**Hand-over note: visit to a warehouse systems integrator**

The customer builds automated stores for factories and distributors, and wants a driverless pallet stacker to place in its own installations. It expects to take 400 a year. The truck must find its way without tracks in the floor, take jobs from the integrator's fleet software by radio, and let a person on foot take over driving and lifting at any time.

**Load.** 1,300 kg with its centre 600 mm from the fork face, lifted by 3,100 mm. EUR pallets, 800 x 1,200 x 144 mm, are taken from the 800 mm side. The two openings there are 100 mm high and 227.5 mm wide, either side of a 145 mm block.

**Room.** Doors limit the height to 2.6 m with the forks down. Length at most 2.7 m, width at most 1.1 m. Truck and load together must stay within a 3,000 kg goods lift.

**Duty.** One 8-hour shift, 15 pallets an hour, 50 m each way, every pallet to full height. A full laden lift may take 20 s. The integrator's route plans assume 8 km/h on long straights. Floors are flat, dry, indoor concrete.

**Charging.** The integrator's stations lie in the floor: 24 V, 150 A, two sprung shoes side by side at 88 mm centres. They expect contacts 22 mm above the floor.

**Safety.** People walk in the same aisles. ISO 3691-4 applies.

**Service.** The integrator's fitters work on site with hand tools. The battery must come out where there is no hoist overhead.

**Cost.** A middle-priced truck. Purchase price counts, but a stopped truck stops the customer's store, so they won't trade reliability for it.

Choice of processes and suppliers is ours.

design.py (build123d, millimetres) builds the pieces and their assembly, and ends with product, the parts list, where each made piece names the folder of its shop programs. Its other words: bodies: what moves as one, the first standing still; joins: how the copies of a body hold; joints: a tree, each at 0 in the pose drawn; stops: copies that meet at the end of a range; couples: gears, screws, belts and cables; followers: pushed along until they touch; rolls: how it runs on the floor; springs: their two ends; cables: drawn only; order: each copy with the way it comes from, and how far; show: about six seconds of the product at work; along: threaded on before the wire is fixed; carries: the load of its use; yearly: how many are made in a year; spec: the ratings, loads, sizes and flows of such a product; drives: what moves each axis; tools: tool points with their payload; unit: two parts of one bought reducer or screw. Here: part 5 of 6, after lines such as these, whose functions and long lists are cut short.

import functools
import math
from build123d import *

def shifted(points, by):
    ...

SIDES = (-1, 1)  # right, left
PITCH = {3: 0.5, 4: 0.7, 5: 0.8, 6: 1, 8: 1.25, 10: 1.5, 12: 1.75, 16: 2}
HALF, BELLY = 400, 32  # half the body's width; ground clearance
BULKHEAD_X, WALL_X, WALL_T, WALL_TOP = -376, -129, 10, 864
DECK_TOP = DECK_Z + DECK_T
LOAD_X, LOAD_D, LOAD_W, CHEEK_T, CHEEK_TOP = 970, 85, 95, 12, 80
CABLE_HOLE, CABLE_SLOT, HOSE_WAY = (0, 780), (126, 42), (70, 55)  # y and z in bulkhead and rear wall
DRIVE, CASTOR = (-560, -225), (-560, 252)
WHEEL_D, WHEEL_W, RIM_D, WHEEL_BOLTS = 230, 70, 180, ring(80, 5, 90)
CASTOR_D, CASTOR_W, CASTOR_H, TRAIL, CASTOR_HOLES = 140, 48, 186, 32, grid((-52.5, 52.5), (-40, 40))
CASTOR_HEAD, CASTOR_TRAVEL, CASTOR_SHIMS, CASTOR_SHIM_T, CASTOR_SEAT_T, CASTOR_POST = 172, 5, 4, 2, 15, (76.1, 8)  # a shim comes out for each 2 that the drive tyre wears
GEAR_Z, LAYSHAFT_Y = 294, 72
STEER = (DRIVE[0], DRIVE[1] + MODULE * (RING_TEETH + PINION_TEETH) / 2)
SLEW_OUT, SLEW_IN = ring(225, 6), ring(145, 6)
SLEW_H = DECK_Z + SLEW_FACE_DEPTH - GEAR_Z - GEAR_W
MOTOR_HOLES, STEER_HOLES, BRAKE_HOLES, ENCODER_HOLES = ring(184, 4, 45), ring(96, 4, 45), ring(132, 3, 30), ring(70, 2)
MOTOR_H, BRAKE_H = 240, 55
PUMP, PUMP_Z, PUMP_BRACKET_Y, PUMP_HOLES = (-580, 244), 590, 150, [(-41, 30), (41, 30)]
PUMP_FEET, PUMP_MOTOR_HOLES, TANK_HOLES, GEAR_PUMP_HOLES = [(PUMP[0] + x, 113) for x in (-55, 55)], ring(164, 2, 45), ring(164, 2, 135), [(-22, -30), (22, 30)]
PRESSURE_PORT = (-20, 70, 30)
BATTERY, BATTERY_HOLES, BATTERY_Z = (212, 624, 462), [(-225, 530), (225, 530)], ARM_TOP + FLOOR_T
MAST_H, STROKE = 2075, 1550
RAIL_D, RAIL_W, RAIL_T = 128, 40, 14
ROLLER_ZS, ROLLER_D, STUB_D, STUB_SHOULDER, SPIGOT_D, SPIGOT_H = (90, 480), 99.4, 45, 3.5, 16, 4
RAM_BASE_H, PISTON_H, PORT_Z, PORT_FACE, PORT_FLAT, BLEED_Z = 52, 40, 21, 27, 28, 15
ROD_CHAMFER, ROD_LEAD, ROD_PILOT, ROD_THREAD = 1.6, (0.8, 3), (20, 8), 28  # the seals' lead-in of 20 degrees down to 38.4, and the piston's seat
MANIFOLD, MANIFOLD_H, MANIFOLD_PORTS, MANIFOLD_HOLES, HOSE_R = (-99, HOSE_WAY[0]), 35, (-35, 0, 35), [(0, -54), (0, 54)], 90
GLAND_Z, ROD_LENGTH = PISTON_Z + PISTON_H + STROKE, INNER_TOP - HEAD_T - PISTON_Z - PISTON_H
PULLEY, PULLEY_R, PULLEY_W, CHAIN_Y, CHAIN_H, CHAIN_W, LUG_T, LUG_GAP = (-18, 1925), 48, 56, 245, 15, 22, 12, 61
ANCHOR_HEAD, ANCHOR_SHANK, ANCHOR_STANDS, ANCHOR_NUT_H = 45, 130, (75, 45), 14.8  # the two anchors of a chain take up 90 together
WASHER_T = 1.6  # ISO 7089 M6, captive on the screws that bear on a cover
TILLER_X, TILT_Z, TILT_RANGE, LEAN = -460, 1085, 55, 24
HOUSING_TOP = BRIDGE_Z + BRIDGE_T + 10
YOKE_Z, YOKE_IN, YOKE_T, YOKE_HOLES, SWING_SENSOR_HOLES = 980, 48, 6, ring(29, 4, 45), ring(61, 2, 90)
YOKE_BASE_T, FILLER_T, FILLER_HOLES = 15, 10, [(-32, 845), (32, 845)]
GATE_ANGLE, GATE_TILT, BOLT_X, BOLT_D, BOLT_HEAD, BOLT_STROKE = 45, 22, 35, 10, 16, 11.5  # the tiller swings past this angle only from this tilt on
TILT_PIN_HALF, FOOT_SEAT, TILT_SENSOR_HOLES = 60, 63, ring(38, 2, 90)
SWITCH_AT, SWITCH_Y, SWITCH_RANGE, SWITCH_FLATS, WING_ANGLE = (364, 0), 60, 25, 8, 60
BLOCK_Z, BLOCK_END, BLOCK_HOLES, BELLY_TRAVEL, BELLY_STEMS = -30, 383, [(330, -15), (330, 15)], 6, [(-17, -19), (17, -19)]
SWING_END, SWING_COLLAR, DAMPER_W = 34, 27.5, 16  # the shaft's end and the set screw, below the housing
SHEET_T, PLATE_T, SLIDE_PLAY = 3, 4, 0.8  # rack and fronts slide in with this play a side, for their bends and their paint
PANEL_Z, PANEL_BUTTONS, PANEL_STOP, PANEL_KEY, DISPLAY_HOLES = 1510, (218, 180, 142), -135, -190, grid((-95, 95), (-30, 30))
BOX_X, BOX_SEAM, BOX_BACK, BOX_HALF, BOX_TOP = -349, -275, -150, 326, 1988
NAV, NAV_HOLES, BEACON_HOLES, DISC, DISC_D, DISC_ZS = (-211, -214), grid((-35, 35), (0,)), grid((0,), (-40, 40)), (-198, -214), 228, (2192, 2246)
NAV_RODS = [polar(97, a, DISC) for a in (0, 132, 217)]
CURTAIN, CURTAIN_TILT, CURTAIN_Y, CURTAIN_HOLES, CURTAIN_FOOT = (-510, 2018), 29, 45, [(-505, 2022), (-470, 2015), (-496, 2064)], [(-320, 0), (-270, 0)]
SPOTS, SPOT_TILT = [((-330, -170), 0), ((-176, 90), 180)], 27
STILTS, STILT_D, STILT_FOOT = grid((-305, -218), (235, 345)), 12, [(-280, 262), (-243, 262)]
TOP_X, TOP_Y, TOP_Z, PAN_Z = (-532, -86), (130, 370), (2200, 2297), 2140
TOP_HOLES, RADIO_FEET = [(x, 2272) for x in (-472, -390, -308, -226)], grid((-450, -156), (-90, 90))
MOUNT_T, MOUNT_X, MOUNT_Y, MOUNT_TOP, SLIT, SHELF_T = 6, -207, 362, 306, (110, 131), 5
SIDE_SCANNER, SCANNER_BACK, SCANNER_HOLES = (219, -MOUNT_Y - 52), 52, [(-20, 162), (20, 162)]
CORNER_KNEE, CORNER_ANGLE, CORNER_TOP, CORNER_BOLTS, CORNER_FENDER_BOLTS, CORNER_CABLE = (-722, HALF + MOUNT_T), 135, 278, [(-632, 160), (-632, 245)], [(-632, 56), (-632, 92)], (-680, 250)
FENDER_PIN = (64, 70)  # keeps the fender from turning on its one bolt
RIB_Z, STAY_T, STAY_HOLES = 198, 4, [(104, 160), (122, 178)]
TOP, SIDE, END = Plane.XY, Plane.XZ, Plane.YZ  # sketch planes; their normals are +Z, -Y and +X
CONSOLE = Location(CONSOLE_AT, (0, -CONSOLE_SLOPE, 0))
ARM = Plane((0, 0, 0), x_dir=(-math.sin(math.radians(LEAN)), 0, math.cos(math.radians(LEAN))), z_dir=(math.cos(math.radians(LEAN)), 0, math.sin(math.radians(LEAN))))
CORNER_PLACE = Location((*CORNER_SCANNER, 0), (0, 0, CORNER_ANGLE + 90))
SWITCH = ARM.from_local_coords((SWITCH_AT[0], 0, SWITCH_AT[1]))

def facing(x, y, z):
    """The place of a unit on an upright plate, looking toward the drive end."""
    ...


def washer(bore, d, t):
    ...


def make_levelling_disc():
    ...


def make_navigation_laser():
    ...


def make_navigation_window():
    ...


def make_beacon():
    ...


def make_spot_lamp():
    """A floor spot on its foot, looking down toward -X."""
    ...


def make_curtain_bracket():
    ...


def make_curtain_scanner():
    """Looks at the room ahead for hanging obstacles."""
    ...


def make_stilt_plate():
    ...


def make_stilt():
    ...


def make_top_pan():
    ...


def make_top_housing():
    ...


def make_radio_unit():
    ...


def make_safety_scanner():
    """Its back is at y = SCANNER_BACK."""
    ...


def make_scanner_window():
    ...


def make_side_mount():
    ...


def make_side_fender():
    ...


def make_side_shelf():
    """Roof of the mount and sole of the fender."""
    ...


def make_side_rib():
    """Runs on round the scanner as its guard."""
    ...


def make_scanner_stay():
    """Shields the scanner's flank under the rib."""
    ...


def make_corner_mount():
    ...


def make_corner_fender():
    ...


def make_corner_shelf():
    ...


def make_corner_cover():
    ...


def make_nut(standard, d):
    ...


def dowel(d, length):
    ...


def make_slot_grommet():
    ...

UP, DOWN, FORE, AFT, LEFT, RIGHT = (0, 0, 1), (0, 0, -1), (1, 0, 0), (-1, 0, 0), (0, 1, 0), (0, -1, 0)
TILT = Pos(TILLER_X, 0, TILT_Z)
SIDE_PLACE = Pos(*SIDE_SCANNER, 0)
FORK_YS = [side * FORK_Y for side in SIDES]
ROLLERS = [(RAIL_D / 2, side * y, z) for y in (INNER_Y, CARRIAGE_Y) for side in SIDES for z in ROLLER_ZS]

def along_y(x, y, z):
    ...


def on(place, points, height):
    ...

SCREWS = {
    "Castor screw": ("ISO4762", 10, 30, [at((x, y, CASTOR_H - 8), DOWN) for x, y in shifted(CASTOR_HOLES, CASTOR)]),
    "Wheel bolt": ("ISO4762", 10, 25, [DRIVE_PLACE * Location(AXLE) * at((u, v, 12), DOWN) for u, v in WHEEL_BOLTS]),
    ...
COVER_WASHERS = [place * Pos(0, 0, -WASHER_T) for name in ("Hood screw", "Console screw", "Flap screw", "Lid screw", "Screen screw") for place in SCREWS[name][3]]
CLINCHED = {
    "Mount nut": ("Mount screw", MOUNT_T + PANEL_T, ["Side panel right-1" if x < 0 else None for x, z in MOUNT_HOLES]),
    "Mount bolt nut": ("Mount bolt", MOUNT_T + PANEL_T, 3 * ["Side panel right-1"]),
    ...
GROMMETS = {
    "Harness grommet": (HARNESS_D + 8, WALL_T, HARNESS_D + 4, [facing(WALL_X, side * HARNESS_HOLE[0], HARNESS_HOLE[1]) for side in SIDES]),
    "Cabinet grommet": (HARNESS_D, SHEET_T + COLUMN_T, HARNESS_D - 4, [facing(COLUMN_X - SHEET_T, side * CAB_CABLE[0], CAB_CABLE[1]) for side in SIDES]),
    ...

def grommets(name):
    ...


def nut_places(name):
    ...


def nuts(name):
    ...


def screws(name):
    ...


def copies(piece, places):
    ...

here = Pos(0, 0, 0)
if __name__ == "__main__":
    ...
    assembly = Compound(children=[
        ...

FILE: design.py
        Pos(0, 0, DISC_ZS[1]) * make_levelling_disc(),  # Levelling disc-1
        *copies(make_nut("ISO4035", 8), [Pos(*p, z) for z in (DISC_ZS[0] + PLATE_T, DISC_ZS[1] - 4, DISC_ZS[1] + PLATE_T) for p in NAV_RODS]),  # Levelling nut
        Pos(*NAV, DISC_ZS[1] + PLATE_T) * make_navigation_laser(),  # Navigation laser-1
        Pos(*NAV, DISC_ZS[1] + PLATE_T) * make_navigation_window(),  # Navigation laser window-1
        Pos(*NAV, DISC_ZS[0]) * make_beacon(),  # Beacon-1
        *copies(make_spot_lamp(), [Pos(*p, BOX_TOP) * Rot(0, 0, turn) for p, turn in SPOTS]),  # Spot lamp
        here * make_curtain_bracket(),  # Curtain bracket-1
        Pos(CURTAIN[0], 0, CURTAIN[1]) * make_curtain_scanner(),  # Obstacle sensor-1
        *copies(make_stilt_plate(), [Pos(0, 0, BOX_TOP + z) for z in (0, 33)]),  # Stilt plate
        *copies(make_stilt(), on(here, STILTS, BOX_TOP)),  # Stilt
        Pos(0, 0, PAN_Z) * make_top_pan(),  # Top pan-1
        here * make_top_housing(),  # Top housing-1
        Pos(0, sum(TOP_Y) / 2, 0) * make_radio_unit(),  # Radio unit-1
        *copies(make_safety_scanner(), [SIDE_PLACE, CORNER_PLACE]),  # Safety scanner
        *copies(make_scanner_window(), [SIDE_PLACE, CORNER_PLACE]),  # Safety scanner window
        here * make_side_mount(),  # Side mount-1
        here * make_side_fender(),  # Side fender-1
        along_y(FENDER_PIN[0], -HALF - MOUNT_T, FENDER_PIN[1]) * dowel(10, 12),  # Fender pin-1
        *copies(make_side_shelf(), [Pos(0, 0, z) for z in (MOUNT_TOP, BELLY)]),  # Side shelf
        Pos(0, 0, RIB_Z) * make_side_rib(),  # Side rib-1
        Pos(0, -HALF - MOUNT_T, 0) * make_scanner_stay(),  # Scanner stay-1
        here * make_corner_mount(),  # Corner mount-1
        here * make_corner_fender(),  # Corner fender-1
        *copies(make_corner_shelf(), [Pos(0, 0, z) for z in (CORNER_TOP, BELLY)]),  # Corner shelf
        here * make_corner_cover(),  # Corner cover-1
        *grommets("Harness grommet"),  # Harness grommet
        *grommets("Cabinet grommet"),  # Cabinet grommet
        *grommets("Roof grommet"),  # Roof grommet
        *grommets("Lid grommet"),  # Lid grommet
        *grommets("Stilt grommet"),  # Stilt grommet
        *grommets("Stilt plate grommet"),  # Stilt plate grommet
        *grommets("Top grommet"),  # Top grommet
        *grommets("Disc grommet"),  # Disc grommet
        *grommets("Hose grommet"),  # Hose grommet
        *grommets("Power grommet"),  # Power grommet
        facing(BULKHEAD_X, *CABLE_HOLE) * make_slot_grommet(),  # Bulkhead grommet-1
        *grommets("Beam grommet"),  # Beam grommet
        *grommets("Side grommet"),  # Side grommet
        *grommets("Corner grommet"),  # Corner grommet
        *copies(washer(6.4, 12, WASHER_T), COVER_WASHERS),  # Cover washer
        *nuts("Mount nut"),  # Mount nut
        *nuts("Mount bolt nut"),  # Mount bolt nut
        *nuts("Door nut"),  # Door nut
        *nuts("Cabinet nut"),  # Cabinet nut
        *nuts("Rack nut"),  # Rack nut
        *nuts("Unit nut"),  # Unit nut
        *nuts("Front nut"),  # Front nut
        *nuts("Plinth nut"),  # Plinth nut
        *nuts("Upper box nut"),  # Upper box nut
        *nuts("Bracket nut"),  # Bracket nut
        *screws("Castor screw"),  # Castor screw
        *screws("Wheel bolt"),  # Wheel bolt
        *screws("Ring gear screw"),  # Ring gear screw
        *screws("Slewing ring screw"),  # Slewing ring screw
        *screws("Motor screw"),  # Motor screw
        *screws("Brake screw"),  # Brake screw
        *screws("Encoder screw"),  # Encoder screw
        *screws("Pinion screw"),  # Pinion screw
        *screws("Pump screw"),  # Pump screw
        *screws("Pump motor screw"),  # Pump motor screw
        *screws("Tank screw"),  # Tank screw
        *screws("Gear pump screw"),  # Gear pump screw
        *screws("Battery screw"),  # Battery screw
        *screws("Contact block screw"),  # Contact block screw
        *screws("Cooling plate screw"),  # Cooling plate screw
        *screws("Inverter screw"),  # Inverter screw
        *screws("Switchgear screw"),  # Switchgear screw
        *screws("Controller screw"),  # Controller screw
        *screws("Door screw"),  # Door screw
        *screws("Bay fan screw"),  # Bay fan screw
        *screws("Wire encoder screw"),  # Wire encoder screw
        *screws("Height switch screw"),  # Height switch screw
        *screws("Manifold screw"),  # Manifold screw
        *screws("Ram foot screw"),  # Ram foot screw
        *screws("Rod screw"),  # Rod screw
        *screws("Overrun screw"),  # Overrun screw
        *screws("Sensor screw"),  # Sensor screw
        *screws("Hub screw"),  # Hub screw
        *screws("Tip screw"),  # Tip screw
        *screws("Tiller housing screw"),  # Tiller housing screw
        *screws("Swing sensor screw"),  # Swing sensor screw
        *screws("Collar screw"),  # Collar screw
        *screws("Filler screw"),  # Filler screw
        *screws("Yoke screw"),  # Yoke screw
        *screws("Tilt sensor screw"),  # Tilt sensor screw
        *screws("Foot screw"),  # Foot screw
        *screws("Shell screw"),  # Shell screw
        *screws("Grip screw"),  # Grip screw
        *screws("Switch block screw"),  # Switch block screw
        *screws("Hood screw"),  # Hood screw
        *screws("Console screw"),  # Console screw
        *screws("Flap screw"),  # Flap screw
        *screws("Lid screw"),  # Lid screw
        *screws("Screen screw"),  # Screen screw
        *screws("Skirt screw"),  # Skirt screw
        *screws("Column screw"),  # Column screw
        *screws("Cabinet screw"),  # Cabinet screw
        *screws("Rack screw"),  # Rack screw
        *screws("Front screw"),  # Front screw
        *screws("Unit screw"),  # Unit screw
        *screws("Board screw"),  # Board screw
        *screws("Display screw"),  # Display screw
        *screws("Fan screw"),  # Fan screw
        *screws("Indicator screw"),  # Indicator screw
        *screws("Plinth screw"),  # Plinth screw
        *screws("Upper box screw"),  # Upper box screw
        *screws("Post screw"),  # Post screw
        *screws("Levelling rod"),  # Levelling rod
        *screws("Laser screw"),  # Laser screw
        *screws("Beacon screw"),  # Beacon screw
        *screws("Spot screw"),  # Spot screw
        *screws("Stilt screw"),  # Stilt screw
        *screws("Bracket screw"),  # Bracket screw
        *screws("Curtain scanner screw"),  # Curtain scanner screw
        *screws("Radio screw"),  # Radio screw
        *screws("Radio foot screw"),  # Radio foot screw
        *screws("Mount screw"),  # Mount screw
        *screws("Mount bolt"),  # Mount bolt
        *screws("Corner bolt"),  # Corner bolt
        *screws("Stay screw"),  # Stay screw
        *screws("Scanner screw"),  # Scanner screw
    ])


# Product

GREY, YELLOW, DARK, ZINC, BLACK = "#929495 paint", "#ffb400 plastic", "#3c3d3f plastic", "zinc steel", "#1e1e1f plastic"
S235, S355 = "mild steel S235", "structural steel S355"


def made(material, finish, names):
    return {name: {"folder": name.lower().replace(" ", "_"), "material": material, "finish": finish} for name in names.split(", ")}


def bought(what, finish, grams, *threads, **more):
    return {"bought": what, "finish": finish, "grams": grams, **({"threads": [t for group in threads for t in group]} if threads else {}), **more}


def thread(d, points, start, end, plane=TOP, male=False, pitch=None):
    ends = lambda p, h: [round(v, 3) for v in plane.from_local_coords((*p, h))]
    return [{"male": male, "d": d, "pitch": pitch or PITCH[d], "from": ends(p, start), "to": ends(p, end)} for p in points]


def n(name, *numbers):
    return [f"{name}-{k}" for k in numbers or (1,)]


def upto(name, count):
    return n(name, *range(1, count + 1))


def every(name):
    return upto(name, len(SCREWS[name][3]))


def join(how, one, *others):
    return [[one, other, how] for group in others for other in ([group] if isinstance(group, str) else group)]


def put(names, way=UP, travel=400, **more):
    return {"put": [names] if isinstance(names, str) else names, "from": list(way), "travel": travel, **more}


def sideways(names, travel=400, inward=False):
    """The first half of the copies from the right and the second from the left, or from the middle."""
    half = len(names) // 2
    return [put(part, way, travel) for part, way in zip((names[:half], names[half:]), (LEFT, RIGHT) if inward else (RIGHT, LEFT))]


def along_axes(name, places, travel, numbers):
    """Copies go in along their axes, those that point the same way in one step."""
    ways = {}
    for k in numbers or range(1, len(places) + 1):
        ways.setdefault(tuple(round(v, 5) + 0 for v in Plane(places[k - 1]).z_dir), []).append(f"{name}-{k}")
    return [put(names, way, travel) for way, names in ways.items()]


def fasten(name, *numbers):
    return along_axes(name, SCREWS[name][3], SCREWS[name][2] + 12, numbers)


def clinch(name, *numbers):
    return along_axes(name, nut_places(name), 12, numbers)


def group(name, steps, way=UP, travel=400, path=None):
    return [{"group": name, "steps": [{"put": steps[0]["put"]}, *steps[1:]]}, {"put": ["@" + name], "path": path} if path else put("@" + name, way, travel)]


def anchored(*numbers):
    """Each chain anchor goes in with its upper nut; two more lock it from below."""
    steps = [step for k in numbers for step in group(f"anchor {k}", [put(f"Chain anchor-{k}"), put(f"Anchor nut-{k}", DOWN, ANCHOR_SHANK)], UP, ANCHOR_SHANK)]
    return steps + [put(n("Anchor nut", *(k + row for k in numbers)), DOWN, 70) for row in (4, 8)]


def hinge(name, on, moves, point, axis, **more):
    return {"name": name, "type": "hinge", "on": on, "moves": moves, "at": list(point), "axis": list(axis), **more}


def cable(d, *corners, finish="black rubber", radius=None, body="frame"):
    """Straight runs between these corners, with round bends. A body's name among them holds for the corners after it."""
    points, through = [], []
    for corner in corners:
        if isinstance(corner, str):
            body = corner
        else:
            points.append((body, Vector(corner)))
    legs = [b - a for (_, a), (_, b) in zip(points, points[1:])]
    ways = [leg.normalized() for leg in legs]
    backs = [0, *((radius or 4 * d) * math.tan(math.radians(a.get_angle(b)) / 2) for a, b in zip(ways, ways[1:])), 0]
    for k, (body, point) in enumerate(points):
        near = [j for j in (k - 1, k) if 0 <= j < len(legs)]
        back = backs[k] * min(1, *(legs[j].length / (backs[j] + backs[j + 1] or 1) for j in near))
        for j in near:
            place = [round(v, 1) for v in point + ways[j] * (back if j == k else -back)]
            if not through or math.dist(place, through[-1][1]) > 1:
                through.append([body, place, [round(v, 3) for v in ways[j]]])
    return {"d": d, "finish": finish, "through": through}


def spliced(first, *rest):
    """One cable from runs that follow each other."""
    return {**first, "through": first["through"] + [point for run in rest for point in run["through"][1:]]}


CENTRE = [(0, 0)]
BUTTON_THREAD = thread(22, CENTRE, 0, -16, male=True, pitch=1)
GEARBOX = "helical and bevel drive gearbox 17.8:1, 600 N m, with taper roller bearings and lip seals"
TRACTION_MOTOR = "three-phase traction motor 24 V 2.8 kW 3700 rpm with temperature sensor"
STEERING_MOTOR = "steering gear motor 24 V 400 W, planetary 43:1, with two-channel absolute encoder"
SLEWING_RING, CASTOR_UNIT = "four-point slewing ring bearing 110 x 244 x 37, sealed, with centring spigot", "spring-loaded swivel castor 140 x 48, polyurethane, 800 kg, preloaded to 4.5 kN"
ROLLER, SCANNER = "combined mast roller bearing 45 x 99.4 x 22", "safety laser scanner 24 V 7 W, 275 degrees, PL d"
PULLEY_BEARING = "double-row angular contact ball bearing 3205-2RS, 25 x 52 x 20.6, sealed, C0 14.3 kN"
TILLER_SWITCH, LASER = "tiller switch block 24 V with sprung two-channel belly button and spring-centred Hall travel sensor", "navigation laser 24 V 10 W, 360 degrees"
SWING_UNIT, DAMPER = "hollow-shaft steering command unit 24 V: two-channel angle encoder with centring spring and damper", "hollow-shaft rotary vane damper, one-way, 5 N m s/rad"
SPRING_BOLT = "spring bolt M16 x 1.5 with a hardened 10 mm pin, drawn back by its spring of 20 N"
ARM_UP, ARM_DOWN, CONSOLE_UP = tuple(ARM.z_dir), tuple(-ARM.z_dir), tuple(Plane(CONSOLE).z_dir)

PIECES = {
    **made(S355, GREY, "Bulkhead, Rear wall, Drive plate, Keel, Drive gusset, Support arm, Wheel cheek, Ram shelf, Anchor shelf, Outer rail right, Outer rail left, Mast head, Inner rail, Inner foot tie, Inner head tie, Inner head, Inner head rib, Hatch lintel, Column post, Pulley lug, Roller stub, Fork rib, Fork cheek, Carriage side, Carriage back, Fork beam, Anchor plate, Fork, Fork tip"),
    **made(S235, GREY, "Side panel right, Side panel left, Battery floor, Battery door, Switchgear tray, Skirt seat, Front guard, Flap bar, Castor post, Castor seat, Pump bracket, Tiller bridge, Swing stop, Notch filler, Screen strip, Hood bracket, Lid ledge, Lid bracket, Mast tie, Switch shelf, Head vane, Tip holder, Ram clamp, Cable guide, Sensor bar, Column right, Column left, Cabinet, Cabinet floor, Cabinet roof, Cabinet front, Upper box, Upper box front, Upper box floor, Upper box lid, Top housing, Side mount, Side fender, Side shelf, Side rib, Scanner stay, Corner mount, Corner fender, Corner shelf, Corner cover"),
    **made(S235, "#ffb400 paint", "Fascia"),
    **made(S235, "#3c3d3f paint", "Laser post, Beacon disc, Levelling disc, Stilt plate, Stilt, Top pan, Curtain bracket, Plinth, Yoke base, Yoke cheek, Tiller hub"),
    **made(S355, "#3c3d3f paint", "Ram base, Ram tube, Ram sleeve, Tiller lever"),
    **made(S235, ZINC, "Rack, Console spacer, Wheel spacer, Castor shim, Contact shim"),
    **made("steel C45", ZINC, "Load axle, Pulley axle, Chain pulley, Drive rim, Tiller housing, Tiller shaft, Tilt pin, Tilt stop"),
    **made("steel C45", "steel", "Ram piston"),
    **made("steel C45", "blackened steel", "Ring gear, Steering pinion"),
    **made("steel C45", "chrome", "Ram rod"),
    **made("cast iron", "cast iron", "Ram gland"),
    **made("cast iron", GREY, "Skirt right, Skirt left"),
    **made("stainless steel 303", "stainless steel", "Switch shaft"),
    **made("aluminium 5052-H32", "aluminium", "Cooling plate"),
    **made("ABS", YELLOW, "Hood, Flap, Battery lid"),
    **made("PC-ABS", DARK, "Console, Tiller foot right, Tiller foot left, Lid handle"),
    **made("PA6-GF30", DARK, "Lower tiller shell, Upper tiller shell"),
    **made("PC", "clear", "Mast screen"),
    **made("ASA", DARK, "Lamp bezel right, Lamp bezel left"),
    **made("PC-ABS", "#3cc8bc plastic", "Travel switch"),
    **made("FR4", "green", "Signal board"),
    **made("galvanised steel DX51D", ZINC, "Rack shim"),
    **{name: {"bought": f"{standard} {'' if standard == 'TAPPING' else 'M'}{d}x{length}", "finish": "blackened steel", **({} if standard in ("TAPPING", "ROD") else {"lock": "thread lock patch"})} for name, (standard, d, length, places) in SCREWS.items()},
    **{name: {"bought": "CLINCH M6"} if (d := SCREWS[screw][1]) == 6 else bought(f"self-clinching nut M{d}", ZINC, d * d // 16, thread(d, CENTRE, d - 2.5, -0.9), material="steel C45") for name, (screw, grip, sheets) in CLINCHED.items()},
    **{name: {"bought": what} for what, names in {
        "GLAND M12": "Cable gland", "BEARING 6205": "Load bearing inner, Load bearing outer, Tiller bearing inner, Tiller bearing outer",
        "ISO7089 M6": "Cover washer", "ISO4032 M16": "Anchor nut", "ISO4032 M5": "Fascia nut", "ISO4035 M8": "Levelling nut, Aerial nut", "STANDOFF M3x12": "Board standoff",
        "ORING 45x3": "Gland O-ring"}.items() for name in names.split(", ")},
    **{name: bought(f"rubber grommet for a {hole} hole in {t} wall", "black rubber", round(hole * t / 40) + 1, material="rubber EPDM") for name, (hole, t, bore, places) in GROMMETS.items()},
    "Bulkhead grommet": bought("oval rubber grommet for a 126 x 42 slot in 10 wall", "black rubber", 18, material="rubber EPDM"),
    "Fender pin": {"bought": "ISO2338 10x12", "finish": GREY},
    "Swing pin": bought("ISO 8752 spring pin 16 x 60", "blackened steel", 57, material="spring steel"),
    "Fascia stud": bought("ISO 13918 weld stud M5 x 12", "steel", 2, thread(5, CENTRE, 12, 1, male=True), material=S235),
    "Load wheel": bought("polyurethane load wheel 85 x 95 on a steel core, 900 kg", "#7a4a35 plastic", 1500),
    "Circlip": bought("DIN 471 circlip 25 x 1.2", "blackened steel", 2, material="spring steel", flexible=True),
    "Roller shim": bought("DIN 988 shim ring 45 x 55 x 2", "steel", 12),
    "Pulley bearing inner": bought(PULLEY_BEARING, "steel", 50),
    "Pulley bearing outer": bought(PULLEY_BEARING, "steel", 130),
    "Pulley shim": bought("DIN 988 support washer 25 x 35 x 2", "steel", 7),
    "Pinion washer": bought("shaft end washer 6.6 x 28 x 3", ZINC, 14),
    "Ram foot washer": bought("shaft end washer 11 x 36 x 3", ZINC, 22),
    "Lock nut": bought("DIN 981 self-locking nut KM5, M25 x 1.5", "steel", 25, thread(25, CENTRE, 0, -7, pitch=1.5)),
    "Castor plate": bought(CASTOR_UNIT, ZINC, 2700),
    "Castor stem": bought(CASTOR_UNIT, ZINC, 950),
    "Castor fork": bought(CASTOR_UNIT, ZINC, 1400),
    "Castor wheel": bought(CASTOR_UNIT, "#7a4a35 plastic", 2600),
    "Drive tyre": bought("polyurethane tread 230 x 70, cast onto the rim by the wheel maker", "#7a4a35 plastic", 1300),
    "Gearbox case": bought(GEARBOX, "#3c3d3f paint", 14000, thread(10, SLEW_IN, GEAR_Z, GEAR_Z - 17)),
    "Gearbox output": bought(GEARBOX, "steel", 2600, thread(10, WHEEL_BOLTS, 24, 38)),
    "Gearbox layshaft": bought(GEARBOX, "steel", 2100),
    "Gearbox input": bought(GEARBOX, "steel", 420),
    "Slewing ring inner": bought(SLEWING_RING, "steel", 3900),
    "Slewing ring outer": bought(SLEWING_RING, "steel", 5500, thread(10, SLEW_OUT, SLEW_H, 4)),
    "Traction motor": bought(TRACTION_MOTOR, "aluminium", 18000, thread(6, BRAKE_HOLES, MOTOR_H, MOTOR_H - 16)),
    "Traction rotor": bought(TRACTION_MOTOR, "steel", 9000),
    "Brake": bought("spring-applied brake 24 V 40 W, 32 N m", "blackened steel", 4800, thread(4, ENCODER_HOLES, BRAKE_H, BRAKE_H - 12)),
    "Speed encoder": bought("two-channel safety speed encoder 24 V", BLACK, 200),
    "Steering motor": bought(STEERING_MOTOR, "#3c3d3f paint", 5200),
    "Steering output": bought(STEERING_MOTOR, "steel", 350, thread(6, CENTRE, GEAR_Z - DECK_TOP + 0.5, GEAR_Z - DECK_TOP + 18)),
    "Valve block": bought("hydraulic valve block with check, 140 bar relief and 24 V proportional lowering valves", "aluminium", 3600, thread(10, PUMP_HOLES, 0, -20, SIDE.offset(PUMP[1] - PUMP_BRACKET_Y - 10)), thread(6, PUMP_MOTOR_HOLES, 60, 46), thread(8, GEAR_PUMP_HOLES, 0, 18), thread(14, [PRESSURE_PORT[::2]], 0, 14, SIDE.offset(-PRESSURE_PORT[1]), pitch=1.5)),
    "Pressure sensor": bought("pressure sensor 24 V, 250 bar, M14 x 1.5 with captive seal", "stainless steel", 70, thread(14, CENTRE, 0, -12, male=True, pitch=1.5)),
    "Pump motor": bought("three-phase pump motor 24 V 3 kW 3000 rpm with speed and temperature sensors", "#3c3d3f paint", 12500),
    "Gear pump": bought("hydraulic gear pump 4.5 cm3, 13 l/min, 250 bar, with suction filter", "aluminium", 2200),
    "Oil tank": bought("hydraulic tank 6.5 l with breather, holding 5.7 l of oil", "#e8e4d8 plastic", 6200, thread(6, TANK_HOLES, 0, -13)),
    "Hose manifold": bought("hydraulic manifold with three G3/8 ports, 250 bar", ZINC, 1100, thread(6, MANIFOLD_HOLES, 0, -14)),
    "Burst valve": bought("hose-burst valve M16 x 1.5 with captive face seal, 250 bar", ZINC, 90, thread(16, CENTRE, 0, -11, male=True, pitch=1.5)),
    "Rod seal": bought("U-cup rod seal 40 x 48 x 6.3, 250 bar", "black rubber", 4, material="rubber NBR"),
    "Bleed plug": bought("DIN 906 taper plug M8 x 1 with sealant", ZINC, 2, thread(8, CENTRE, 0, -8, male=True, pitch=1)),
    "Piston guide ring": bought("split PTFE guide ring 50 x 47 x 9.7", "#8a6a40 plastic", 6, material="PTFE", flexible=True),
    "Rod wiper": bought("rod wiper 40 x 48.6 x 5.3", "black rubber", 4, material="rubber NBR"),
    "Guide roller hub": bought(ROLLER, "steel", 380),
    "Guide roller": bought(ROLLER, "steel", 800),
    "Chain anchor": bought("leaf chain anchor bolt M16 for LH1034, with its pin", "blackened steel", 370, thread(16, CENTRE, 0, -ANCHOR_SHANK, male=True)),
    "Battery": bought("lithium-ion battery 24 V 375 Ah with fuse, protection, thermistors, switched charge input, sockets and steel ballast trough on runners", "#3c3d3f paint", 212000, thread(10, shifted(BATTERY_HOLES, (0, -BATTERY_Z)), BATTERY[0], BATTERY[0] - 18, END)),
    "Battery plug": bought("keyed battery plug with pull handle, two poles, 24 V 350 A", "#b02020 plastic", 420),
    "Charge plug": bought("keyed battery plug, two poles, 24 V 175 A", "#8a8c8e plastic", 180),
    "Charging contacts": bought("charging contact block with run-on ramps and moulded-in leads, two poles, 24 V 150 A", BLACK, 1900),
    "Traction inverter": bought("three-phase motor controller 24 V 500 A with CAN, precharge and safe torque-off", BLACK, 2900),
    "Pump inverter": bought("three-phase motor controller 24 V 250 A with CAN, precharge, safe torque-off, valve and horn outputs", BLACK, 2600),
    "Steering controller": bought("steering motor controller 24 V 50 A with CAN, safe torque-off and 30 A fuse", BLACK, 700),
    "Main contactor": bought("main contactor 24 V 400 A with mirror contact and coil suppressor", BLACK, 1300),
    "Main fuse": bought("fuse 350 A in its holder", BLACK, 200),
    "Control fuse": bought("two fuses 10 A and one of 2 A in their holder, with minus terminal", BLACK, 100),
    "Key relay": bought("two-pole relay 24 V 20 A with coil suppressor, in its socket", BLACK, 110),
    "Height switch": bought("inductive safety switch 24 V, two channels, PL d, assured range 15 mm", "#f0d000 plastic", 220),
    "Safety drive module": bought("safety I/O and motion monitor 24 V 5 W, PL d, with brake, contactor and torque-off outputs", "#f0d000 plastic", 600),
    "Horn": bought("disc horn 24 V 1.5 A, 105 dB", BLACK, 300),
    "Bay fan": bought("fan 92 x 25 with wire finger guard, 24 V 3 W", BLACK, 120),
    "Lift height encoder": bought("absolute draw-wire encoder 3.5 m, 24 V", "aluminium", 700),
    "Pallet sensor": bought("photoelectric pallet sensor 24 V", "#14508c plastic", 90),
    "Heel sensor": bought("photoelectric pallet-seated sensor 24 V with background suppression", "#14508c plastic", 90),
    "Tip sensor": bought("laser distance sensor 24 V, M12 x 1, range 0.6 m", "stainless steel", 30, thread(12, CENTRE, 0, -29, male=True, pitch=1), lock="thread lock patch"),
    "Sensor hub": bought("CAN input hub 24 V for four sensors", BLACK, 150),
    "Mast sensor": bought("photoelectric reference sensor 24 V", "#14508c plastic", 90),
    "Running lamp right": bought("LED running lamp 24 V 2 W, right", "#f4f4f4 plastic", 25),
    "Running lamp left": bought("LED running lamp 24 V 2 W, left", "#f4f4f4 plastic", 25),
    "Tiller angle encoder": bought(SWING_UNIT, BLACK, 220),
    "Tiller angle rotor": bought(SWING_UNIT, "steel", 110, thread(5, [(0, -SWING_COLLAR)], 19, 11, SIDE)),
    "Tiller tilt encoder": bought("ring-type magnetic angle encoder 24 V", BLACK, 30),
    "Gate bolt body": bought(SPRING_BOLT, "blackened steel", 45, thread(16, CENTRE, YOKE_Z + YOKE_BASE_T, YOKE_Z - 1, male=True, pitch=1.5), lock="thread lock patch"),
    "Gate bolt": bought(SPRING_BOLT, "steel", 50),
    "Tilt damper": bought(DAMPER, ZINC, 85, thread(4, TILT_SENSOR_HOLES, 0, 11)),
    "Tilt damper rotor": bought(DAMPER, "steel", 22),
    "Tiller spring": bought("torsion spring, 5 mm SiCr wire, 45 across, 6.5 turns, 38 degrees of preload", "blackened steel", 130, material="spring steel"),
    "Belly button": bought(TILLER_SWITCH, "#c8202c plastic", 90),
    "Switch block": bought(TILLER_SWITCH, BLACK, 130, thread(4, BLOCK_HOLES, BLOCK_Z, BLOCK_Z + 10)),
    "Lift rocker": bought("sealed proportional Hall rocker switch 24 V, 22 mm mount", DARK, 40, BUTTON_THREAD),
    "Travel sensor": bought(TILLER_SWITCH, BLACK, 10),
    "Navigation computer": bought("fanless navigation computer 24 V 30 W with WLAN and CAN", "aluminium", 1900),
    "Safety controller": bought("safety controller 24 V 6 W, PL d", "#f0d000 plastic", 650),
    "Network switch": bought("8-port Ethernet switch 24 V 4 W", BLACK, 400),
    "DC converter": bought("isolated DC converter 24 V to 24 V 200 W with shutdown buffer", "aluminium", 600),
    "Display": bought("keypad display 24 V 5 W", "#4a4d50 plastic", 600, thread(4, DISPLAY_HOLES, 0, 9)),
    **{f"{name} button": bought(f"22 mm push button 24 V, {colour}", f"{shade} plastic", 35, BUTTON_THREAD) for name, colour, shade in (("Start", "green", "#3a9a40"), ("Hold", "amber", "#e8a818"), ("Reset", "blue", "#2038b0"), ("Mode", "white", "#f4f4f4"), ("Horn", "black", "#1e1e1f"))},
    "Emergency stop button": bought("22 mm emergency stop switch 24 V, two channels", "#d02830 plastic", 60, BUTTON_THREAD),
    "Cut-off stop button": bought("22 mm battery cut-off stop switch 24 V, two channels", "#d02830 plastic", 70, BUTTON_THREAD),
    "Key switch": bought("22 mm key switch 24 V", "chrome", 70, BUTTON_THREAD),
    "Battery gauge": bought("round battery and hour meter 24 V 0.5 W, 60 across, 22 mm mount", "#8a8c8e plastic", 60, BUTTON_THREAD),
    "Slow travel switch": bought("22 mm selector switch 24 V", BLACK, 40, BUTTON_THREAD),
    "Button nut": bought("fixing nut M22 x 1", BLACK, 3, thread(22, CENTRE, 0, -6, pitch=1)),
    "Filter fan": bought("filter fan 24 V 2 W with grille", DARK, 120),
    "Indicator lamp": bought("amber LED indicator lamp 24 V 3 W", "#e08a10 plastic", 130),
    "Aerial": bought("WLAN rod aerial with M8 foot", "#4a4d50 plastic", 40, thread(8, CENTRE, 0, -8, male=True)),
    "Navigation laser": bought(LASER, "#1460a8 plastic", 650, thread(5, NAV_HOLES, 0, 12)),
    "Navigation laser window": bought(LASER, "#b82020 plastic", 150),
    "Beacon": bought("amber LED beacon 24 V 6 W", "#e08a10 plastic", 300, thread(5, BEACON_HOLES, 0, -10)),
    "Spot lamp": bought("LED floor spot lamp 24 V 10 W on its foot", DARK, 600, thread(8, CENTRE, 0, 14)),
    "Obstacle sensor": bought("laser obstacle sensor 24 V 4 W", "#2a2a2b plastic", 700, *[thread(5, shifted(CURTAIN_HOLES, (-CURTAIN[0], -CURTAIN[1])), side * CURTAIN_Y, side * (CURTAIN_Y - 12), SIDE) for side in SIDES]),
    "Radio unit": bought("radio and reader unit 24 V 8 W", "#8fe0bc plastic", 2200, *[thread(6, TOP_HOLES, side * 117, side * 105, SIDE) for side in SIDES], thread(10, RADIO_FEET, TOP_Z[0] + SHEET_T, TOP_Z[0] + SHEET_T + 18)),
    "Safety scanner": bought(SCANNER, "#f0d000 plastic", 700),
    "Safety scanner window": bought(SCANNER, "#2a2a2b plastic", 500, thread(6, SCANNER_HOLES, -SCANNER_BACK, 12 - SCANNER_BACK, SIDE)),
}
PIECES["Ram sleeve"]["threads"] = thread(56, CENTRE, 80, 48, pitch=1.5)
PIECES["Ram gland"]["threads"] = thread(56, CENTRE, 30, 55, male=True, pitch=1.5)
PIECES["Ram piston"]["threads"] = thread(16, CENTRE, PISTON_H + ROD_PILOT[1] + 24.5, PISTON_H + ROD_PILOT[1] + 4, male=True)
PIECES["Ram rod"]["threads"] = thread(16, CENTRE, ROD_PILOT[1] + 1, ROD_PILOT[1] + ROD_THREAD) + thread(16, CENTRE, ROD_LENGTH, ROD_LENGTH - ROD_THREAD)

FEET = ["Tiller foot right-1", "Tiller foot left-1"]
BODIES = {
    "frame": ["Bulkhead-1"],
    "drive unit": ["Gearbox case-1", "Ring gear-1", "Slewing ring inner-1", *every("Ring gear screw")],
    "drive wheel": ["Drive tyre-1", "Drive rim-1", "Gearbox output-1", *every("Wheel bolt")],
    "layshaft": ["Gearbox layshaft-1"],
    "traction rotor": ["Gearbox input-1", "Traction rotor-1"],
    "steering pinion": ["Steering output-1", "Steering pinion-1", "Pinion washer-1", "Pinion screw-1"],
    "castor stem": ["Castor stem-1"],
    "castor fork": ["Castor fork-1"],
    "castor wheel": ["Castor wheel-1"],
    **{f"load wheel {k}": [f"Load wheel-{k}", *n("Load bearing outer", 2 * k - 1, 2 * k)] for k in (1, 2)},
    "inner mast": [*upto("Inner rail", 2), "Inner foot tie-1", *upto("Inner head tie", 2), "Inner head-1", "Inner head rib-1", "Head vane-1", *upto("Pulley lug", 4), *upto("Pulley axle", 2), *upto("Pulley bearing inner", 4), *upto("Pulley shim", 4), *n("Circlip", 3, 4),
                   *upto("Roller stub", 4), *upto("Roller shim", 4), *upto("Guide roller hub", 4), *upto("Ram rod", 2), *upto("Ram piston", 2), *upto("Piston guide ring", 2), *every("Rod screw"), *every("Overrun screw"), "Mast sensor-1", *n("Sensor screw", 3, 4)],
    **{f"pulley {k}": [f"Chain pulley-{k}", *n("Pulley bearing outer", 2 * k - 1, 2 * k)] for k in (1, 2)},
    "carriage": [*upto("Fork", 2), *upto("Fork tip", 2), *upto("Fork rib", 4), *upto("Fork cheek", 4), *upto("Carriage side", 2), "Carriage back-1", "Fork beam-1", "Anchor plate-1", "Sensor bar-1", "Pallet sensor-1", *n("Sensor screw", 1, 2, 5, 6),
                 "Heel sensor-1", "Sensor hub-1", "Beam grommet-1", *every("Hub screw"), *upto("Tip holder", 2), *upto("Tip sensor", 2), *every("Tip screw"),
                 *n("Roller stub", 5, 6, 7, 8), *n("Roller shim", 5, 6, 7, 8), *n("Guide roller hub", 5, 6, 7, 8), *n("Chain anchor", 3, 4), *n("Anchor nut", 3, 4, 7, 8, 11, 12), "Cable gland-2"],
    **{f"roller {k}": [f"Guide roller-{k}"] for k in range(1, 9)},
    "tiller yoke": ["Tiller shaft-1", *upto("Tiller bearing inner", 2), "Lock nut-1", "Swing pin-1", "Yoke base-1", "Gate bolt body-1", *upto("Yoke cheek", 2), *every("Yoke screw"), *FEET, *every("Foot screw"), "Tilt pin-1", "Tilt stop-1", "Tiller spring-1",
                    "Tiller angle rotor-1", "Collar screw-1", "Tiller tilt encoder-1", "Tilt damper-1", *every("Tilt sensor screw")],
    "tiller arm": ["Tiller lever-1", "Tiller hub-1", "Tilt damper rotor-1", "Lower tiller shell-1", "Upper tiller shell-1", "Switch block-1", *upto("Lift rocker", 2), "Horn button-1", *n("Button nut", 17, 18, 19),
                   *every("Shell screw"), *every("Grip screw"), *every("Switch block screw")],
    "gate bolt": ["Gate bolt-1"],
    "belly button": ["Belly button-1"],
    "travel switch": ["Switch shaft-1", "Travel sensor-1", *upto("Travel switch", 2)],
}

OUTER_RAILS, SIDE_PANELS = ["Outer rail right-1", "Outer rail left-1"], ["Side panel right-1", "Side panel left-1"]
JOINS = [  # welds are MAG fillet welds, but the fork tips are butt-welded, the fender pin plug-welded and the fascia's studs stud-welded; at the forks' heels the seam runs on round the bends onto the cheeks, and its toe is ground
    *join("weld", "Bulkhead-1", "Drive plate-1", "Keel-1", "Tiller bridge-1", "Battery floor-1", "Switchgear tray-1", "Hatch lintel-1", SIDE_PANELS, *[upto(name, 2) for name in ("Drive gusset", "Skirt seat", "Hood bracket", "Support arm")]),
    *join("weld", "Drive plate-1", "Keel-1", "Castor post-1", upto("Drive gusset", 2)),
    *join("weld", "Keel-1", "Front guard-1", "Flap bar-1"),
    *join("weld", "Castor post-1", "Castor seat-1"),
    *join("weld", "Tiller bridge-1", upto("Swing stop", 2)),
    *join("weld", "Column right-1", "Screen strip-1"),
    *join("weld", "Column left-1", "Screen strip-2"),
    *join("weld", "Rear wall-1", "Battery floor-1", "Switchgear tray-1", "Ram shelf-1", "Anchor shelf-1", "Switch shelf-1", "Lid ledge-1", "Cable guide-1", "Hatch lintel-1", SIDE_PANELS, upto("Support arm", 2), upto("Column post", 2)),
    *join("weld", "Side panel left-1", "Hatch lintel-1"),
    *join("weld", "Lid ledge-1", upto("Lid bracket", 2)),
    *join("weld", "Ram shelf-1", OUTER_RAILS, SIDE_PANELS, upto("Support arm", 2)),
    *join("weld", "Mast head-1", OUTER_RAILS, "Mast tie-1"),
    *join("weld", "Mast tie-1", "Cable guide-1"),
    *[pair for k in (1, 2) for pair in (
        *join("weld", f"Support arm-{k}", n("Wheel cheek", 2 * k - 1, 2 * k)),
        *join("weld", OUTER_RAILS[k - 1], SIDE_PANELS[k - 1], f"Column post-{k}"),
        *join("weld", f"Column post-{k}", f"Ram clamp-{k}", SIDE_PANELS[k - 1]),
        *join("weld", f"Ram tube-{k}", f"Ram base-{k}", f"Ram sleeve-{k}"),
        *join("weld", f"Inner rail-{k}", "Inner foot tie-1", f"Inner head tie-{k}", "Inner head-1", n("Roller stub", 2 * k - 1, 2 * k)),
        *join("weld", f"Carriage side-{k}", "Carriage back-1", "Fork beam-1", "Anchor plate-1", "Sensor bar-1", n("Roller stub", 2 * k + 3, 2 * k + 4)),
        *join("weld", f"Fork-{k}", "Carriage back-1", "Fork beam-1", f"Fork tip-{k}", n("Fork rib", 2 * k - 1, 2 * k), n("Fork cheek", 2 * k - 1, 2 * k)),
        *join("weld", f"Carriage side-{k}", f"Fork cheek-{3 * k - 2}"),
        *join("press", f"Load axle-{k}", f"Wheel cheek-{3 * k - 2}"),
        *join("press", f"Pulley axle-{k}", f"Pulley lug-{k + 1}"),
        *join("snap", f"Load axle-{k}", f"Circlip-{k}"),
        *join("snap", f"Pulley axle-{k}", f"Circlip-{k + 2}"),
        *join("weld", f"Stilt plate-{k}", upto("Stilt", 4)),
        *join("weld", "Yoke base-1", f"Yoke cheek-{k}"),
        *join("press", f"Load wheel-{k}", n("Load bearing outer", 2 * k - 1, 2 * k)),
        *join("press", f"Chain pulley-{k}", n("Pulley bearing outer", 2 * k - 1, 2 * k)),
        *join("press", "Tiller housing-1", f"Tiller bearing outer-{k}"),
        *join("press", "Tiller shaft-1", f"Tiller bearing inner-{k}"))],
    *join("weld", "Inner head-1", upto("Inner head tie", 2), "Inner head rib-1", "Head vane-1", upto("Pulley lug", 4)),
    *join("weld", "Anchor plate-1", "Fork beam-1"),
    *[pair for plate in ("Carriage back-1", "Fork beam-1") for pair in join("weld", plate, upto("Fork cheek", 4))],
    *join("weld", "Tiller lever-1", "Tiller hub-1"),
    *join("weld", "Cabinet-1", "Cabinet floor-1", "Cabinet roof-1"),
    *join("weld", "Upper box-1", "Upper box floor-1", "Upper box lid-1"),
    *join("weld", "Laser post-1", "Beacon disc-1"),
    *join("weld", "Top pan-1", "Top housing-1", upto("Stilt", 4)),
    *join("weld", "Side mount-1", "Side shelf-1", "Side rib-1"),
    *join("weld", "Side fender-1", "Side shelf-2", "Fender pin-1"),
    *join("weld", "Corner shelf-1", "Corner mount-1", "Corner cover-1"),
    *join("weld", "Corner fender-1", "Corner shelf-2"),
    *[[f"Roller stub-{k}", f"Guide roller hub-{k}", "press"] for k in range(1, 9)],
    *join("glue", "Drive rim-1", "Drive tyre-1"),  # the tread bonds to the primed rim as it is cast on
    *join("press", "Tiller shaft-1", "Swing pin-1"),
    *join("press", "Tiller hub-1", "Tilt damper rotor-1"),
    *join("press", "Battery-1", "Battery plug-1", "Charge plug-1"),  # their sprung contacts grip
    *join("press", "Yoke cheek-2", "Tilt pin-1", "Tilt stop-1"),
    *join("weld", "Fascia-1", upto("Fascia stud", 4)),

    *[pair for wall, names in (("Rear wall-1", upto("Harness grommet", 2)), ("Column right-1", "Cabinet grommet-1"), ("Column left-1", "Cabinet grommet-2"), ("Cabinet roof-1", "Roof grommet-1"), ("Upper box floor-1", "Roof grommet-2"),
                               ("Upper box lid-1", [*upto("Lid grommet", 3), "Stilt grommet-1"]), ("Side panel right-1", "Side grommet-1"), ("Corner mount-1", "Corner grommet-1"),
                               ("Stilt plate-2", "Stilt plate grommet-1"), ("Top pan-1", "Top grommet-1"), ("Top housing-1", "Top grommet-2"), ("Beacon disc-1", "Disc grommet-1"), ("Levelling disc-1", "Disc grommet-2"),
                               ("Bulkhead-1", ["Hose grommet-1", "Bulkhead grommet-1", *upto("Power grommet", 2)]), ("Rear wall-1", "Hose grommet-2"), ("Fork beam-1", "Beam grommet-1")) for pair in join("snap", wall, names)],
    *[[sheet, f"{name}-{k}", "press"] for name, (screw, grip, sheets) in CLINCHED.items() for k, sheet in enumerate(filter(None, sheets), 1)],  # each knurled collar flows the sheet into an undercut
    *join("press", "Rack-1", upto("Board standoff", 4)),
    *join("glue", "Hood-1", "Lamp bezel right-1", "Lamp bezel left-1", "Running lamp right-1", "Running lamp left-1"),  # acrylic foam tape
]

JOINTS = [
    hinge("steering", "frame", "drive unit", (*DRIVE, GEAR_Z), UP, range=[-90, 90]),
    hinge("traction", "drive unit", "drive wheel", (*DRIVE, WHEEL_D / 2), LEFT),
    hinge("layshaft", "drive unit", "layshaft", (DRIVE[0], DRIVE[1] + LAYSHAFT_Y, GEAR_Z), UP),
    hinge("traction rotor", "drive unit", "traction rotor", (*DRIVE, GEAR_Z), UP),  # the rotor's own bearings are in the motor, on the same axis
    hinge("steering pinion", "frame", "steering pinion", (*STEER, GEAR_Z), UP),
    {"name": "castor spring", "type": "slide", "on": "frame", "moves": "castor stem", "at": [*CASTOR, CASTOR_H], "axis": list(UP), "range": [0, CASTOR_TRAVEL], "holds_by": ["Castor plate-1", "Castor stem-1"]},
    hinge("castor swivel", "castor stem", "castor fork", (*CASTOR, CASTOR_HEAD - 12), UP),
    hinge("castor wheel", "castor fork", "castor wheel", (CASTOR[0] + TRAIL, CASTOR[1], CASTOR_D / 2), LEFT),
    *[hinge(f"load wheel {k}", "frame", f"load wheel {k}", (LOAD_X, y, LOAD_D / 2), LEFT) for k, y in enumerate(FORK_YS, 1)],
    {"name": "lift", "type": "slide", "on": "frame", "moves": "inner mast", "at": [RAIL_D / 2, 0, ROLLER_ZS[1]], "axis": list(UP), "range": [0, STROKE]},
    {"name": "carriage", "type": "slide", "on": "inner mast", "moves": "carriage", "at": [RAIL_D / 2, 0, ROLLER_ZS[1]], "axis": list(UP), "range": [0, STROKE]},
    *[hinge(f"pulley {k}", "inner mast", f"pulley {k}", (PULLEY[0], side * CHAIN_Y, PULLEY[1]), LEFT) for k, side in enumerate(SIDES, 1)],
    *[hinge(f"roller {k}", "inner mast" if k < 5 else "carriage", f"roller {k}", (x, y + math.copysign(15, y), z), LEFT) for k, (x, y, z) in enumerate(ROLLERS, 1)],
    hinge("tiller swing", "frame", "tiller yoke", (TILLER_X, 0, HOUSING_TOP), UP, range=[-90, 90], after={"tiller tilt": GATE_TILT}, holds_by=["Tiller angle encoder-1", "Tiller angle rotor-1"]),  # the gate bolt keeps the head 30 or more from the cabinet
    hinge("tiller tilt", "tiller yoke", "tiller arm", (TILLER_X, 0, TILT_Z), RIGHT, range=[0, TILT_RANGE]),
    {"name": "gate bolt", "type": "slide", "on": "tiller yoke", "moves": "gate bolt", "at": [TILLER_X + BOLT_X, 0, YOKE_Z + YOKE_BASE_T], "axis": list(UP), "range": [0, BOLT_STROKE], "holds_by": ["Gate bolt body-1", "Gate bolt-1"]},
    hinge("travel switch", "tiller arm", "travel switch", TILT.position + SWITCH, LEFT, range=[-SWITCH_RANGE, SWITCH_RANGE], holds_by=["Switch block-1", "Travel sensor-1"]),  # the block's own springs return it and the pad
    {"name": "belly button", "type": "slide", "on": "tiller arm", "moves": "belly button", "at": list(TILT.position + ARM.from_local_coords((BLOCK_END, 0, BELLY_STEMS[0][1]))), "axis": list(-ARM.x_dir), "range": [0, BELLY_TRAVEL], "holds_by": ["Switch block-1", "Belly button-1"]},
]

ORDER = [
    # The chassis and the outer mast are welded first
    {"put": ["Bulkhead-1"]},
    put("Drive plate-1", AFT), put("Keel-1", AFT), put(upto("Drive gusset", 2), AFT), put("Castor post-1", DOWN), put("Castor seat-1", DOWN),
    put(upto("Skirt seat", 2), AFT), put("Front guard-1", AFT), put("Flap bar-1", AFT), put("Tiller bridge-1", AFT), put(upto("Swing stop", 2), UP, 50), put(upto("Hood bracket", 2), AFT),
    put(upto("Support arm", 2), FORE), put(upto("Wheel cheek", 4), FORE), put("Battery floor-1", FORE), put("Switchgear tray-1", FORE), put("Rear wall-1", UP, 900), put("Ram shelf-1", FORE),
    put("Anchor shelf-1", FORE), put("Switch shelf-1", FORE), put("Lid ledge-1"), put(upto("Lid bracket", 2)), put(OUTER_RAILS, FORE), *sideways(upto("Column post", 2), 100), put("Hatch lintel-1", LEFT, 100),
    *group("side panel", [put("Side panel right-1"), *clinch("Mount nut"), *clinch("Mount bolt nut")], RIGHT), *group("door panel", [put("Side panel left-1"), *clinch("Door nut")], LEFT),
    *sideways(upto("Ram clamp", 2), 150, True), put("Mast head-1", AFT), put("Mast tie-1", UP), {"put": ["Cable guide-1"], "path": [[0, 0, 50], [-300, 0, 50]]},
    *group("power panel", [
        put("Cooling plate-1"), put(["Traction inverter-1", "Pump inverter-1", "Steering controller-1"], AFT, 80), *fasten("Inverter screw"), *fasten("Controller screw", 1, 2)], AFT, 450), *fasten("Cooling plate screw"),
    put(["Bay fan-1", "Safety drive module-1", "Horn-1"], AFT, 450), *fasten("Bay fan screw"), *fasten("Controller screw", 3, 4, 5, 6),
    put([*upto("Harness grommet", 2), *upto("Hose grommet", 2), *upto("Power grommet", 2), "Bulkhead grommet-1"], AFT, 20), put("Side grommet-1", RIGHT, 40),
    {"put": ["Main fuse-1", "Control fuse-1", "Key relay-1", *upto("Main contactor", 2)], "path": [[0, 0, 60], [-20, 0, 0], [0, 0, 190]]}, *fasten("Switchgear screw"),
    # Wheels and drive
    *[step for k in (1, 2) for step in group(f"load wheel {k}", [put(f"Load wheel-{k}"), *[put([f"Load bearing inner-{j}", f"Load bearing outer-{j}"], way, 40) for j, way in ((2 * k - 1, RIGHT), (2 * k, LEFT))]], UP, 150)],
    put(upto("Wheel spacer", 4), UP, 100), *sideways(upto("Load axle", 2), 170), *sideways(upto("Circlip", 2), 10, True),
    *[put(shim, DOWN, 200) for shim in upto("Castor shim", CASTOR_SHIMS)[::-1]], put(["Castor plate-1", "Castor stem-1", "Castor fork-1", "Castor wheel-1"], DOWN), put(every("Castor screw"), DOWN),
    {"put": ["Steering motor-1", "Steering output-1"], "path": [[0, 0, 110], [-300, 0, 110]]}, *fasten("Motor screw", 5, 6, 7, 8), put("Steering pinion-1", DOWN), put("Pinion washer-1", DOWN), *fasten("Pinion screw"),
    *group("drive unit", [
        put(["Gearbox case-1", "Gearbox output-1", "Gearbox layshaft-1", "Gearbox input-1"]), put("Ring gear-1"), put(["Slewing ring inner-1", "Slewing ring outer-1"]), *fasten("Ring gear screw"),
        *group("drive wheel", [put("Drive rim-1"), put("Drive tyre-1", RIGHT, 100)], RIGHT, 150), *fasten("Wheel bolt")], DOWN),  # the tread is cast on
    *fasten("Slewing ring screw"),
    {"put": ["Traction motor-1", "Traction rotor-1"], "path": [[0, 0, 50], [-300, 0, 50]]}, *fasten("Motor screw", 1, 2, 3, 4), put("Brake-1"), *fasten("Brake screw"), put("Speed encoder-1"), *fasten("Encoder screw"),
    # Power electrics and hydraulics
    *[put(shim, DOWN, 80) for shim in upto("Contact shim", CASTOR_SHIMS)[::-1]], put("Charging contacts-1", DOWN, 80), *fasten("Contact block screw"),
    *group("power pack", [
        put("Valve block-1"), put("Pressure sensor-1", LEFT, 30), put("Gear pump-1", DOWN, 50), *fasten("Gear pump screw"), put("Oil tank-1", DOWN, 220), *fasten("Tank screw"), put("Pump motor-1", UP, 50), *fasten("Pump motor screw"),
        put("Pump bracket-1", DOWN, 80), *fasten("Pump screw", 1, 2)], AFT), *fasten("Pump screw", 3, 4),
    put("Lift height encoder-1"), *fasten("Wire encoder screw"), put("Height switch-1", FORE), *fasten("Height switch screw"), put("Hose manifold-1", FORE), *fasten("Manifold screw"), put("Cable gland-1", UP, 20),
    *[step for k in (1, 2) for step in group(f"ram {k}", [
        put(f"Ram base-{k}"), put(f"Ram tube-{k}"), put(f"Ram sleeve-{k}"),
        *group(f"rod {k}", [put(f"Ram rod-{k}"), put(f"Ram piston-{k}", DOWN), put(f"Piston guide ring-{k}", DOWN, 30)], UP, 1750),
        *group(f"gland {k}", [put(f"Ram gland-{k}"), put(f"Gland O-ring-{k}", DOWN, 20), put(f"Rod seal-{k}", UP, 30), put(f"Rod wiper-{k}", UP, 30)], UP, 400)], UP, 2100)],
    put(upto("Ram foot washer", 2), DOWN, 60), *fasten("Ram foot screw"), *sideways(upto("Burst valve", 2), 40, True), *sideways(upto("Bleed plug", 2), 20, True),
    # Mast
    *group("inner mast", [
        put("Inner head-1"), put(upto("Inner head tie", 2), DOWN), put("Inner head rib-1", DOWN), put("Head vane-1"), put(upto("Pulley lug", 4), AFT), put(upto("Inner rail", 2), FORE), put("Inner foot tie-1", AFT), *sideways(upto("Roller stub", 4), 50), *sideways(upto("Roller shim", 4), 50),
        *sideways([f"Guide roller{part}-{k}" for k in range(1, 5) for part in (" hub", "")], 50), put("Mast sensor-1", AFT, 50), *fasten("Sensor screw", 3, 4), *fasten("Overrun screw"),
        *group("carriage", [  # it runs into the inner mast from below, and both are lowered into the outer mast
            put("Fork beam-1"),
            *[step for k in (1, 2) for step in group(f"fork {k}", [
                put(f"Fork-{k}"), put(f"Fork tip-{k}", FORE, 50), put(n("Fork rib", 2 * k - 1, 2 * k), DOWN, 100), *sideways(n("Fork cheek", 2 * k - 1, 2 * k), 50)], DOWN, 250)],
            put("Carriage back-1", FORE), put("Anchor plate-1"), *sideways(upto("Carriage side", 2)), put("Sensor bar-1"), *sideways(n("Roller stub", 5, 6, 7, 8), 50), *sideways(n("Roller shim", 5, 6, 7, 8), 50),
            *sideways([f"Guide roller{part}-{k}" for k in range(5, 9) for part in (" hub", "")], 50), put("Pallet sensor-1", FORE), put("Heel sensor-1", DOWN, 100), *fasten("Sensor screw", 1, 2, 5, 6),
            put(["Sensor hub-1", "Beam grommet-1"], AFT, 40), *fasten("Hub screw"),
            *[step for k in (1, 2) for step in group(f"tip sensor {k}", [put(f"Tip holder-{k}"), put(f"Tip sensor-{k}", AFT, 40)], DOWN, 60)], *fasten("Tip screw"),
            put("Cable gland-2", UP, 20), *anchored(3, 4)], DOWN, 600)], UP, 2100),
    *fasten("Rod screw"),
    *[step for k in (1, 2) for step in group(f"pulley {k}", [put(f"Chain pulley-{k}"), *[put([f"Pulley bearing inner-{j}", f"Pulley bearing outer-{j}"], way, 40) for j, way in ((2 * k - 1, RIGHT), (2 * k, LEFT))]], FORE, 250)],
    put(upto("Pulley shim", 4), FORE, 200), *sideways(upto("Pulley axle", 2), 100, True), *sideways(n("Circlip", 3, 4), 6),
    *anchored(1, 2),
    # Tiller
    *group("tiller bearing", [
        put("Tiller housing-1"), put(["Tiller bearing inner-1", "Tiller bearing outer-1"], UP, 40), put(["Tiller bearing inner-2", "Tiller bearing outer-2"], DOWN, 40),
        put("Tiller shaft-1", UP, 120), put("Swing pin-1", AFT, 60), put("Lock nut-1", DOWN, 40), put(["Tiller angle encoder-1", "Tiller angle rotor-1"], DOWN, 40), *fasten("Swing sensor screw"), *fasten("Collar screw")], path=[[0, 0, 110], [-250, 0, 0]]),
    *fasten("Tiller housing screw"), put("Notch filler-1", UP, 170), *fasten("Filler screw"),
    *group("yoke", [put("Yoke base-1"), *sideways(upto("Yoke cheek", 2), 50)], UP, 100), *fasten("Yoke screw"), put(["Gate bolt body-1", "Gate bolt-1"], UP, 60),
    *group("tiller", [
        put("Tiller hub-1"), put("Tiller lever-1", RIGHT, 100), put("Tiller spring-1", LEFT, 100), put(["Tilt damper-1", "Tilt damper rotor-1"], RIGHT, 40), put("Tiller tilt encoder-1", RIGHT, 40),
        *group("lower shell", [put("Lower tiller shell-1"), put(upto("Lift rocker", 2), ARM_DOWN, 50), put(n("Button nut", 17, 18), ARM_UP, 40)], ARM_DOWN, 120), *fasten("Shell screw", 1, 2, 3),
        *group("switch block", [put(["Switch block-1", "Belly button-1", "Travel sensor-1"]), put("Switch shaft-1", RIGHT, 200), *sideways(upto("Travel switch", 2)[::-1], 60)], path=[list(ARM.z_dir * 5), list(ARM.x_dir * 150)]), *fasten("Switch block screw"),
        *group("upper shell", [put("Upper tiller shell-1"), put("Horn button-1", ARM_UP, 60), put("Button nut-19", ARM_DOWN, 60)], ARM_UP, 120), *fasten("Shell screw", 4), *fasten("Grip screw")], UP, 200),
    put(["Tilt pin-1", "Tilt stop-1"], LEFT, 150), *fasten("Tilt sensor screw"), *sideways(FEET, 120), *fasten("Foot screw"),
    # Columns, cabinet and sensor head
    *[step for k, (name, way, back) in enumerate((("right", RIGHT, LEFT), ("left", LEFT, RIGHT)), 1) for step in group(f"{name} column", [
        put(f"Column {name}-1"), put(f"Screen strip-{k}", FORE, 30), *clinch("Cabinet nut", 2 * k - 1, 2 * k), put([f"Reset button-{k + 1}", f"Hold button-{k + 1}", f"Mode button-{k}", f"Emergency stop button-{k + 1}"], way, 60), put(n("Button nut", *range(4 * k + 2, 4 * k + 6)), back, 60)], way, 200)],
    *fasten("Column screw"), put("Mast screen-1", AFT, 150), put(n("Cover washer", 11, 12, 13, 14), AFT, 30), *fasten("Screen screw"),
    *group("cabinet", [
        put("Cabinet-1"), put("Cabinet floor-1", DOWN, 50), put("Cabinet roof-1", UP, 50), put("Roof grommet-1", UP, 30), put(upto("Plinth", 2), UP, 50), put(upto("Aerial", 2), UP, 20), put(upto("Aerial nut", 2), DOWN, 20),
        *group("sensor head", [
            put("Upper box-1"), put("Upper box floor-1", DOWN, 50), put("Upper box lid-1", UP, 50), put(["Roof grommet-2", *upto("Lid grommet", 3)], UP, 30), *clinch("Plinth nut"), *clinch("Bracket nut"),
            *group("top housing", [put("Stilt plate-1"), put(upto("Stilt", 4), UP, 50), put("Stilt plate-2", UP, 150), put("Top pan-1", UP, 50), put("Top housing-1", UP, 50),
                                   put(["Stilt plate grommet-1", *upto("Top grommet", 2)], UP, 20), put("Radio unit-1", UP, 100), *fasten("Radio screw"), *fasten("Radio foot screw")], UP, 100), *fasten("Stilt screw"), put("Stilt grommet-1", UP, 16),
            put(upto("Spot lamp", 2), UP, 40), *fasten("Spot screw"), put("Curtain bracket-1", AFT, 250), *fasten("Bracket screw"),
            *group("laser", [
                put("Laser post-1"), put("Beacon disc-1", UP, 50), put("Disc grommet-1", UP, 20), put("Beacon-1", DOWN, 50), *fasten("Beacon screw"), *fasten("Levelling rod"), put(n("Levelling nut", 1, 2, 3), UP, 100), put(n("Levelling nut", 4, 5, 6), UP, 60),
                *group("levelling disc", [put("Levelling disc-1"), put("Disc grommet-2", UP, 20), put(["Navigation laser-1", "Navigation laser window-1"], UP, 50), *fasten("Laser screw")], UP, 80), put(n("Levelling nut", 7, 8, 9), UP, 60)], UP, 200),
            *fasten("Post screw"), *group("upper box front", [put("Upper box front-1"), *clinch("Upper box nut")], AFT, 130), *fasten("Upper box screw"), put("Obstacle sensor-1", AFT, 200), *fasten("Curtain scanner screw")], UP, 60),
        *fasten("Plinth screw"), *sideways(upto("Filter fan", 2), 60), *fasten("Fan screw"), *sideways(upto("Indicator lamp", 2), 40), *fasten("Indicator screw")], AFT, 30),
    *fasten("Cabinet screw"), put(upto("Cabinet grommet", 2), AFT, 40),
    *group("rack", [
        put("Rack-1"), *clinch("Rack nut"), *clinch("Unit nut"), put(upto("Board standoff", 4), FORE, 30), put(["Navigation computer-1", "Safety controller-1", "Network switch-1", "DC converter-1", "Signal board-1"], AFT, 100), *fasten("Unit screw"), *fasten("Board screw")], AFT, 240),
    *[{"put": n("Rack shim", k, k + 3), "path": [[0, 0, 45], [-300, 0, 0]]} for k in (3, 2)], put(n("Rack shim", 1, 4), AFT, 300), *fasten("Rack screw"),
    *group("cabinet front", [
        put("Cabinet front-1"), *clinch("Front nut"), *group("fascia", [put("Fascia-1"), put(upto("Fascia stud", 4), FORE, 30)], AFT, 120), put(upto("Fascia nut", 4), FORE, 30), put("Display-1", AFT, 60), *fasten("Display screw"),
        put(["Start button-1", "Hold button-1", "Reset button-1", "Emergency stop button-1", "Key switch-1"], AFT, 60), put(upto("Button nut", 5), FORE, 60)], AFT, 130),
    *fasten("Front screw"),
    # Skirts and safety scanners
    *sideways(["Skirt right-1", "Skirt left-1"], 250), *fasten("Skirt screw"),
    *group("side fender", [put("Side fender-1"), put("Side shelf-2", DOWN, 50), put("Fender pin-1", LEFT, 20)], RIGHT, 120),
    *group("side scanner", [put("Side mount-1"), put("Side shelf-1", UP, 50), put("Side rib-1", RIGHT, 80), put(["Safety scanner-1", "Safety scanner window-1"], DOWN, 200), *fasten("Scanner screw", 1, 2),
                            put("Scanner stay-1", RIGHT, 80), *fasten("Stay screw")], RIGHT, 150),
    *fasten("Mount screw"), *fasten("Mount bolt"),
    *group("corner scanner", [put("Corner shelf-1"), put("Corner mount-1", DOWN, 50), put("Corner grommet-1", RIGHT, 30), put("Corner cover-1", DOWN, 200), put(["Safety scanner-2", "Safety scanner window-2"], DOWN, 250), *fasten("Scanner screw", 3, 4)], LEFT, 250),
    *group("corner fender", [put("Corner fender-1"), put("Corner shelf-2", DOWN, 50)], DOWN, 120), *fasten("Corner bolt"),
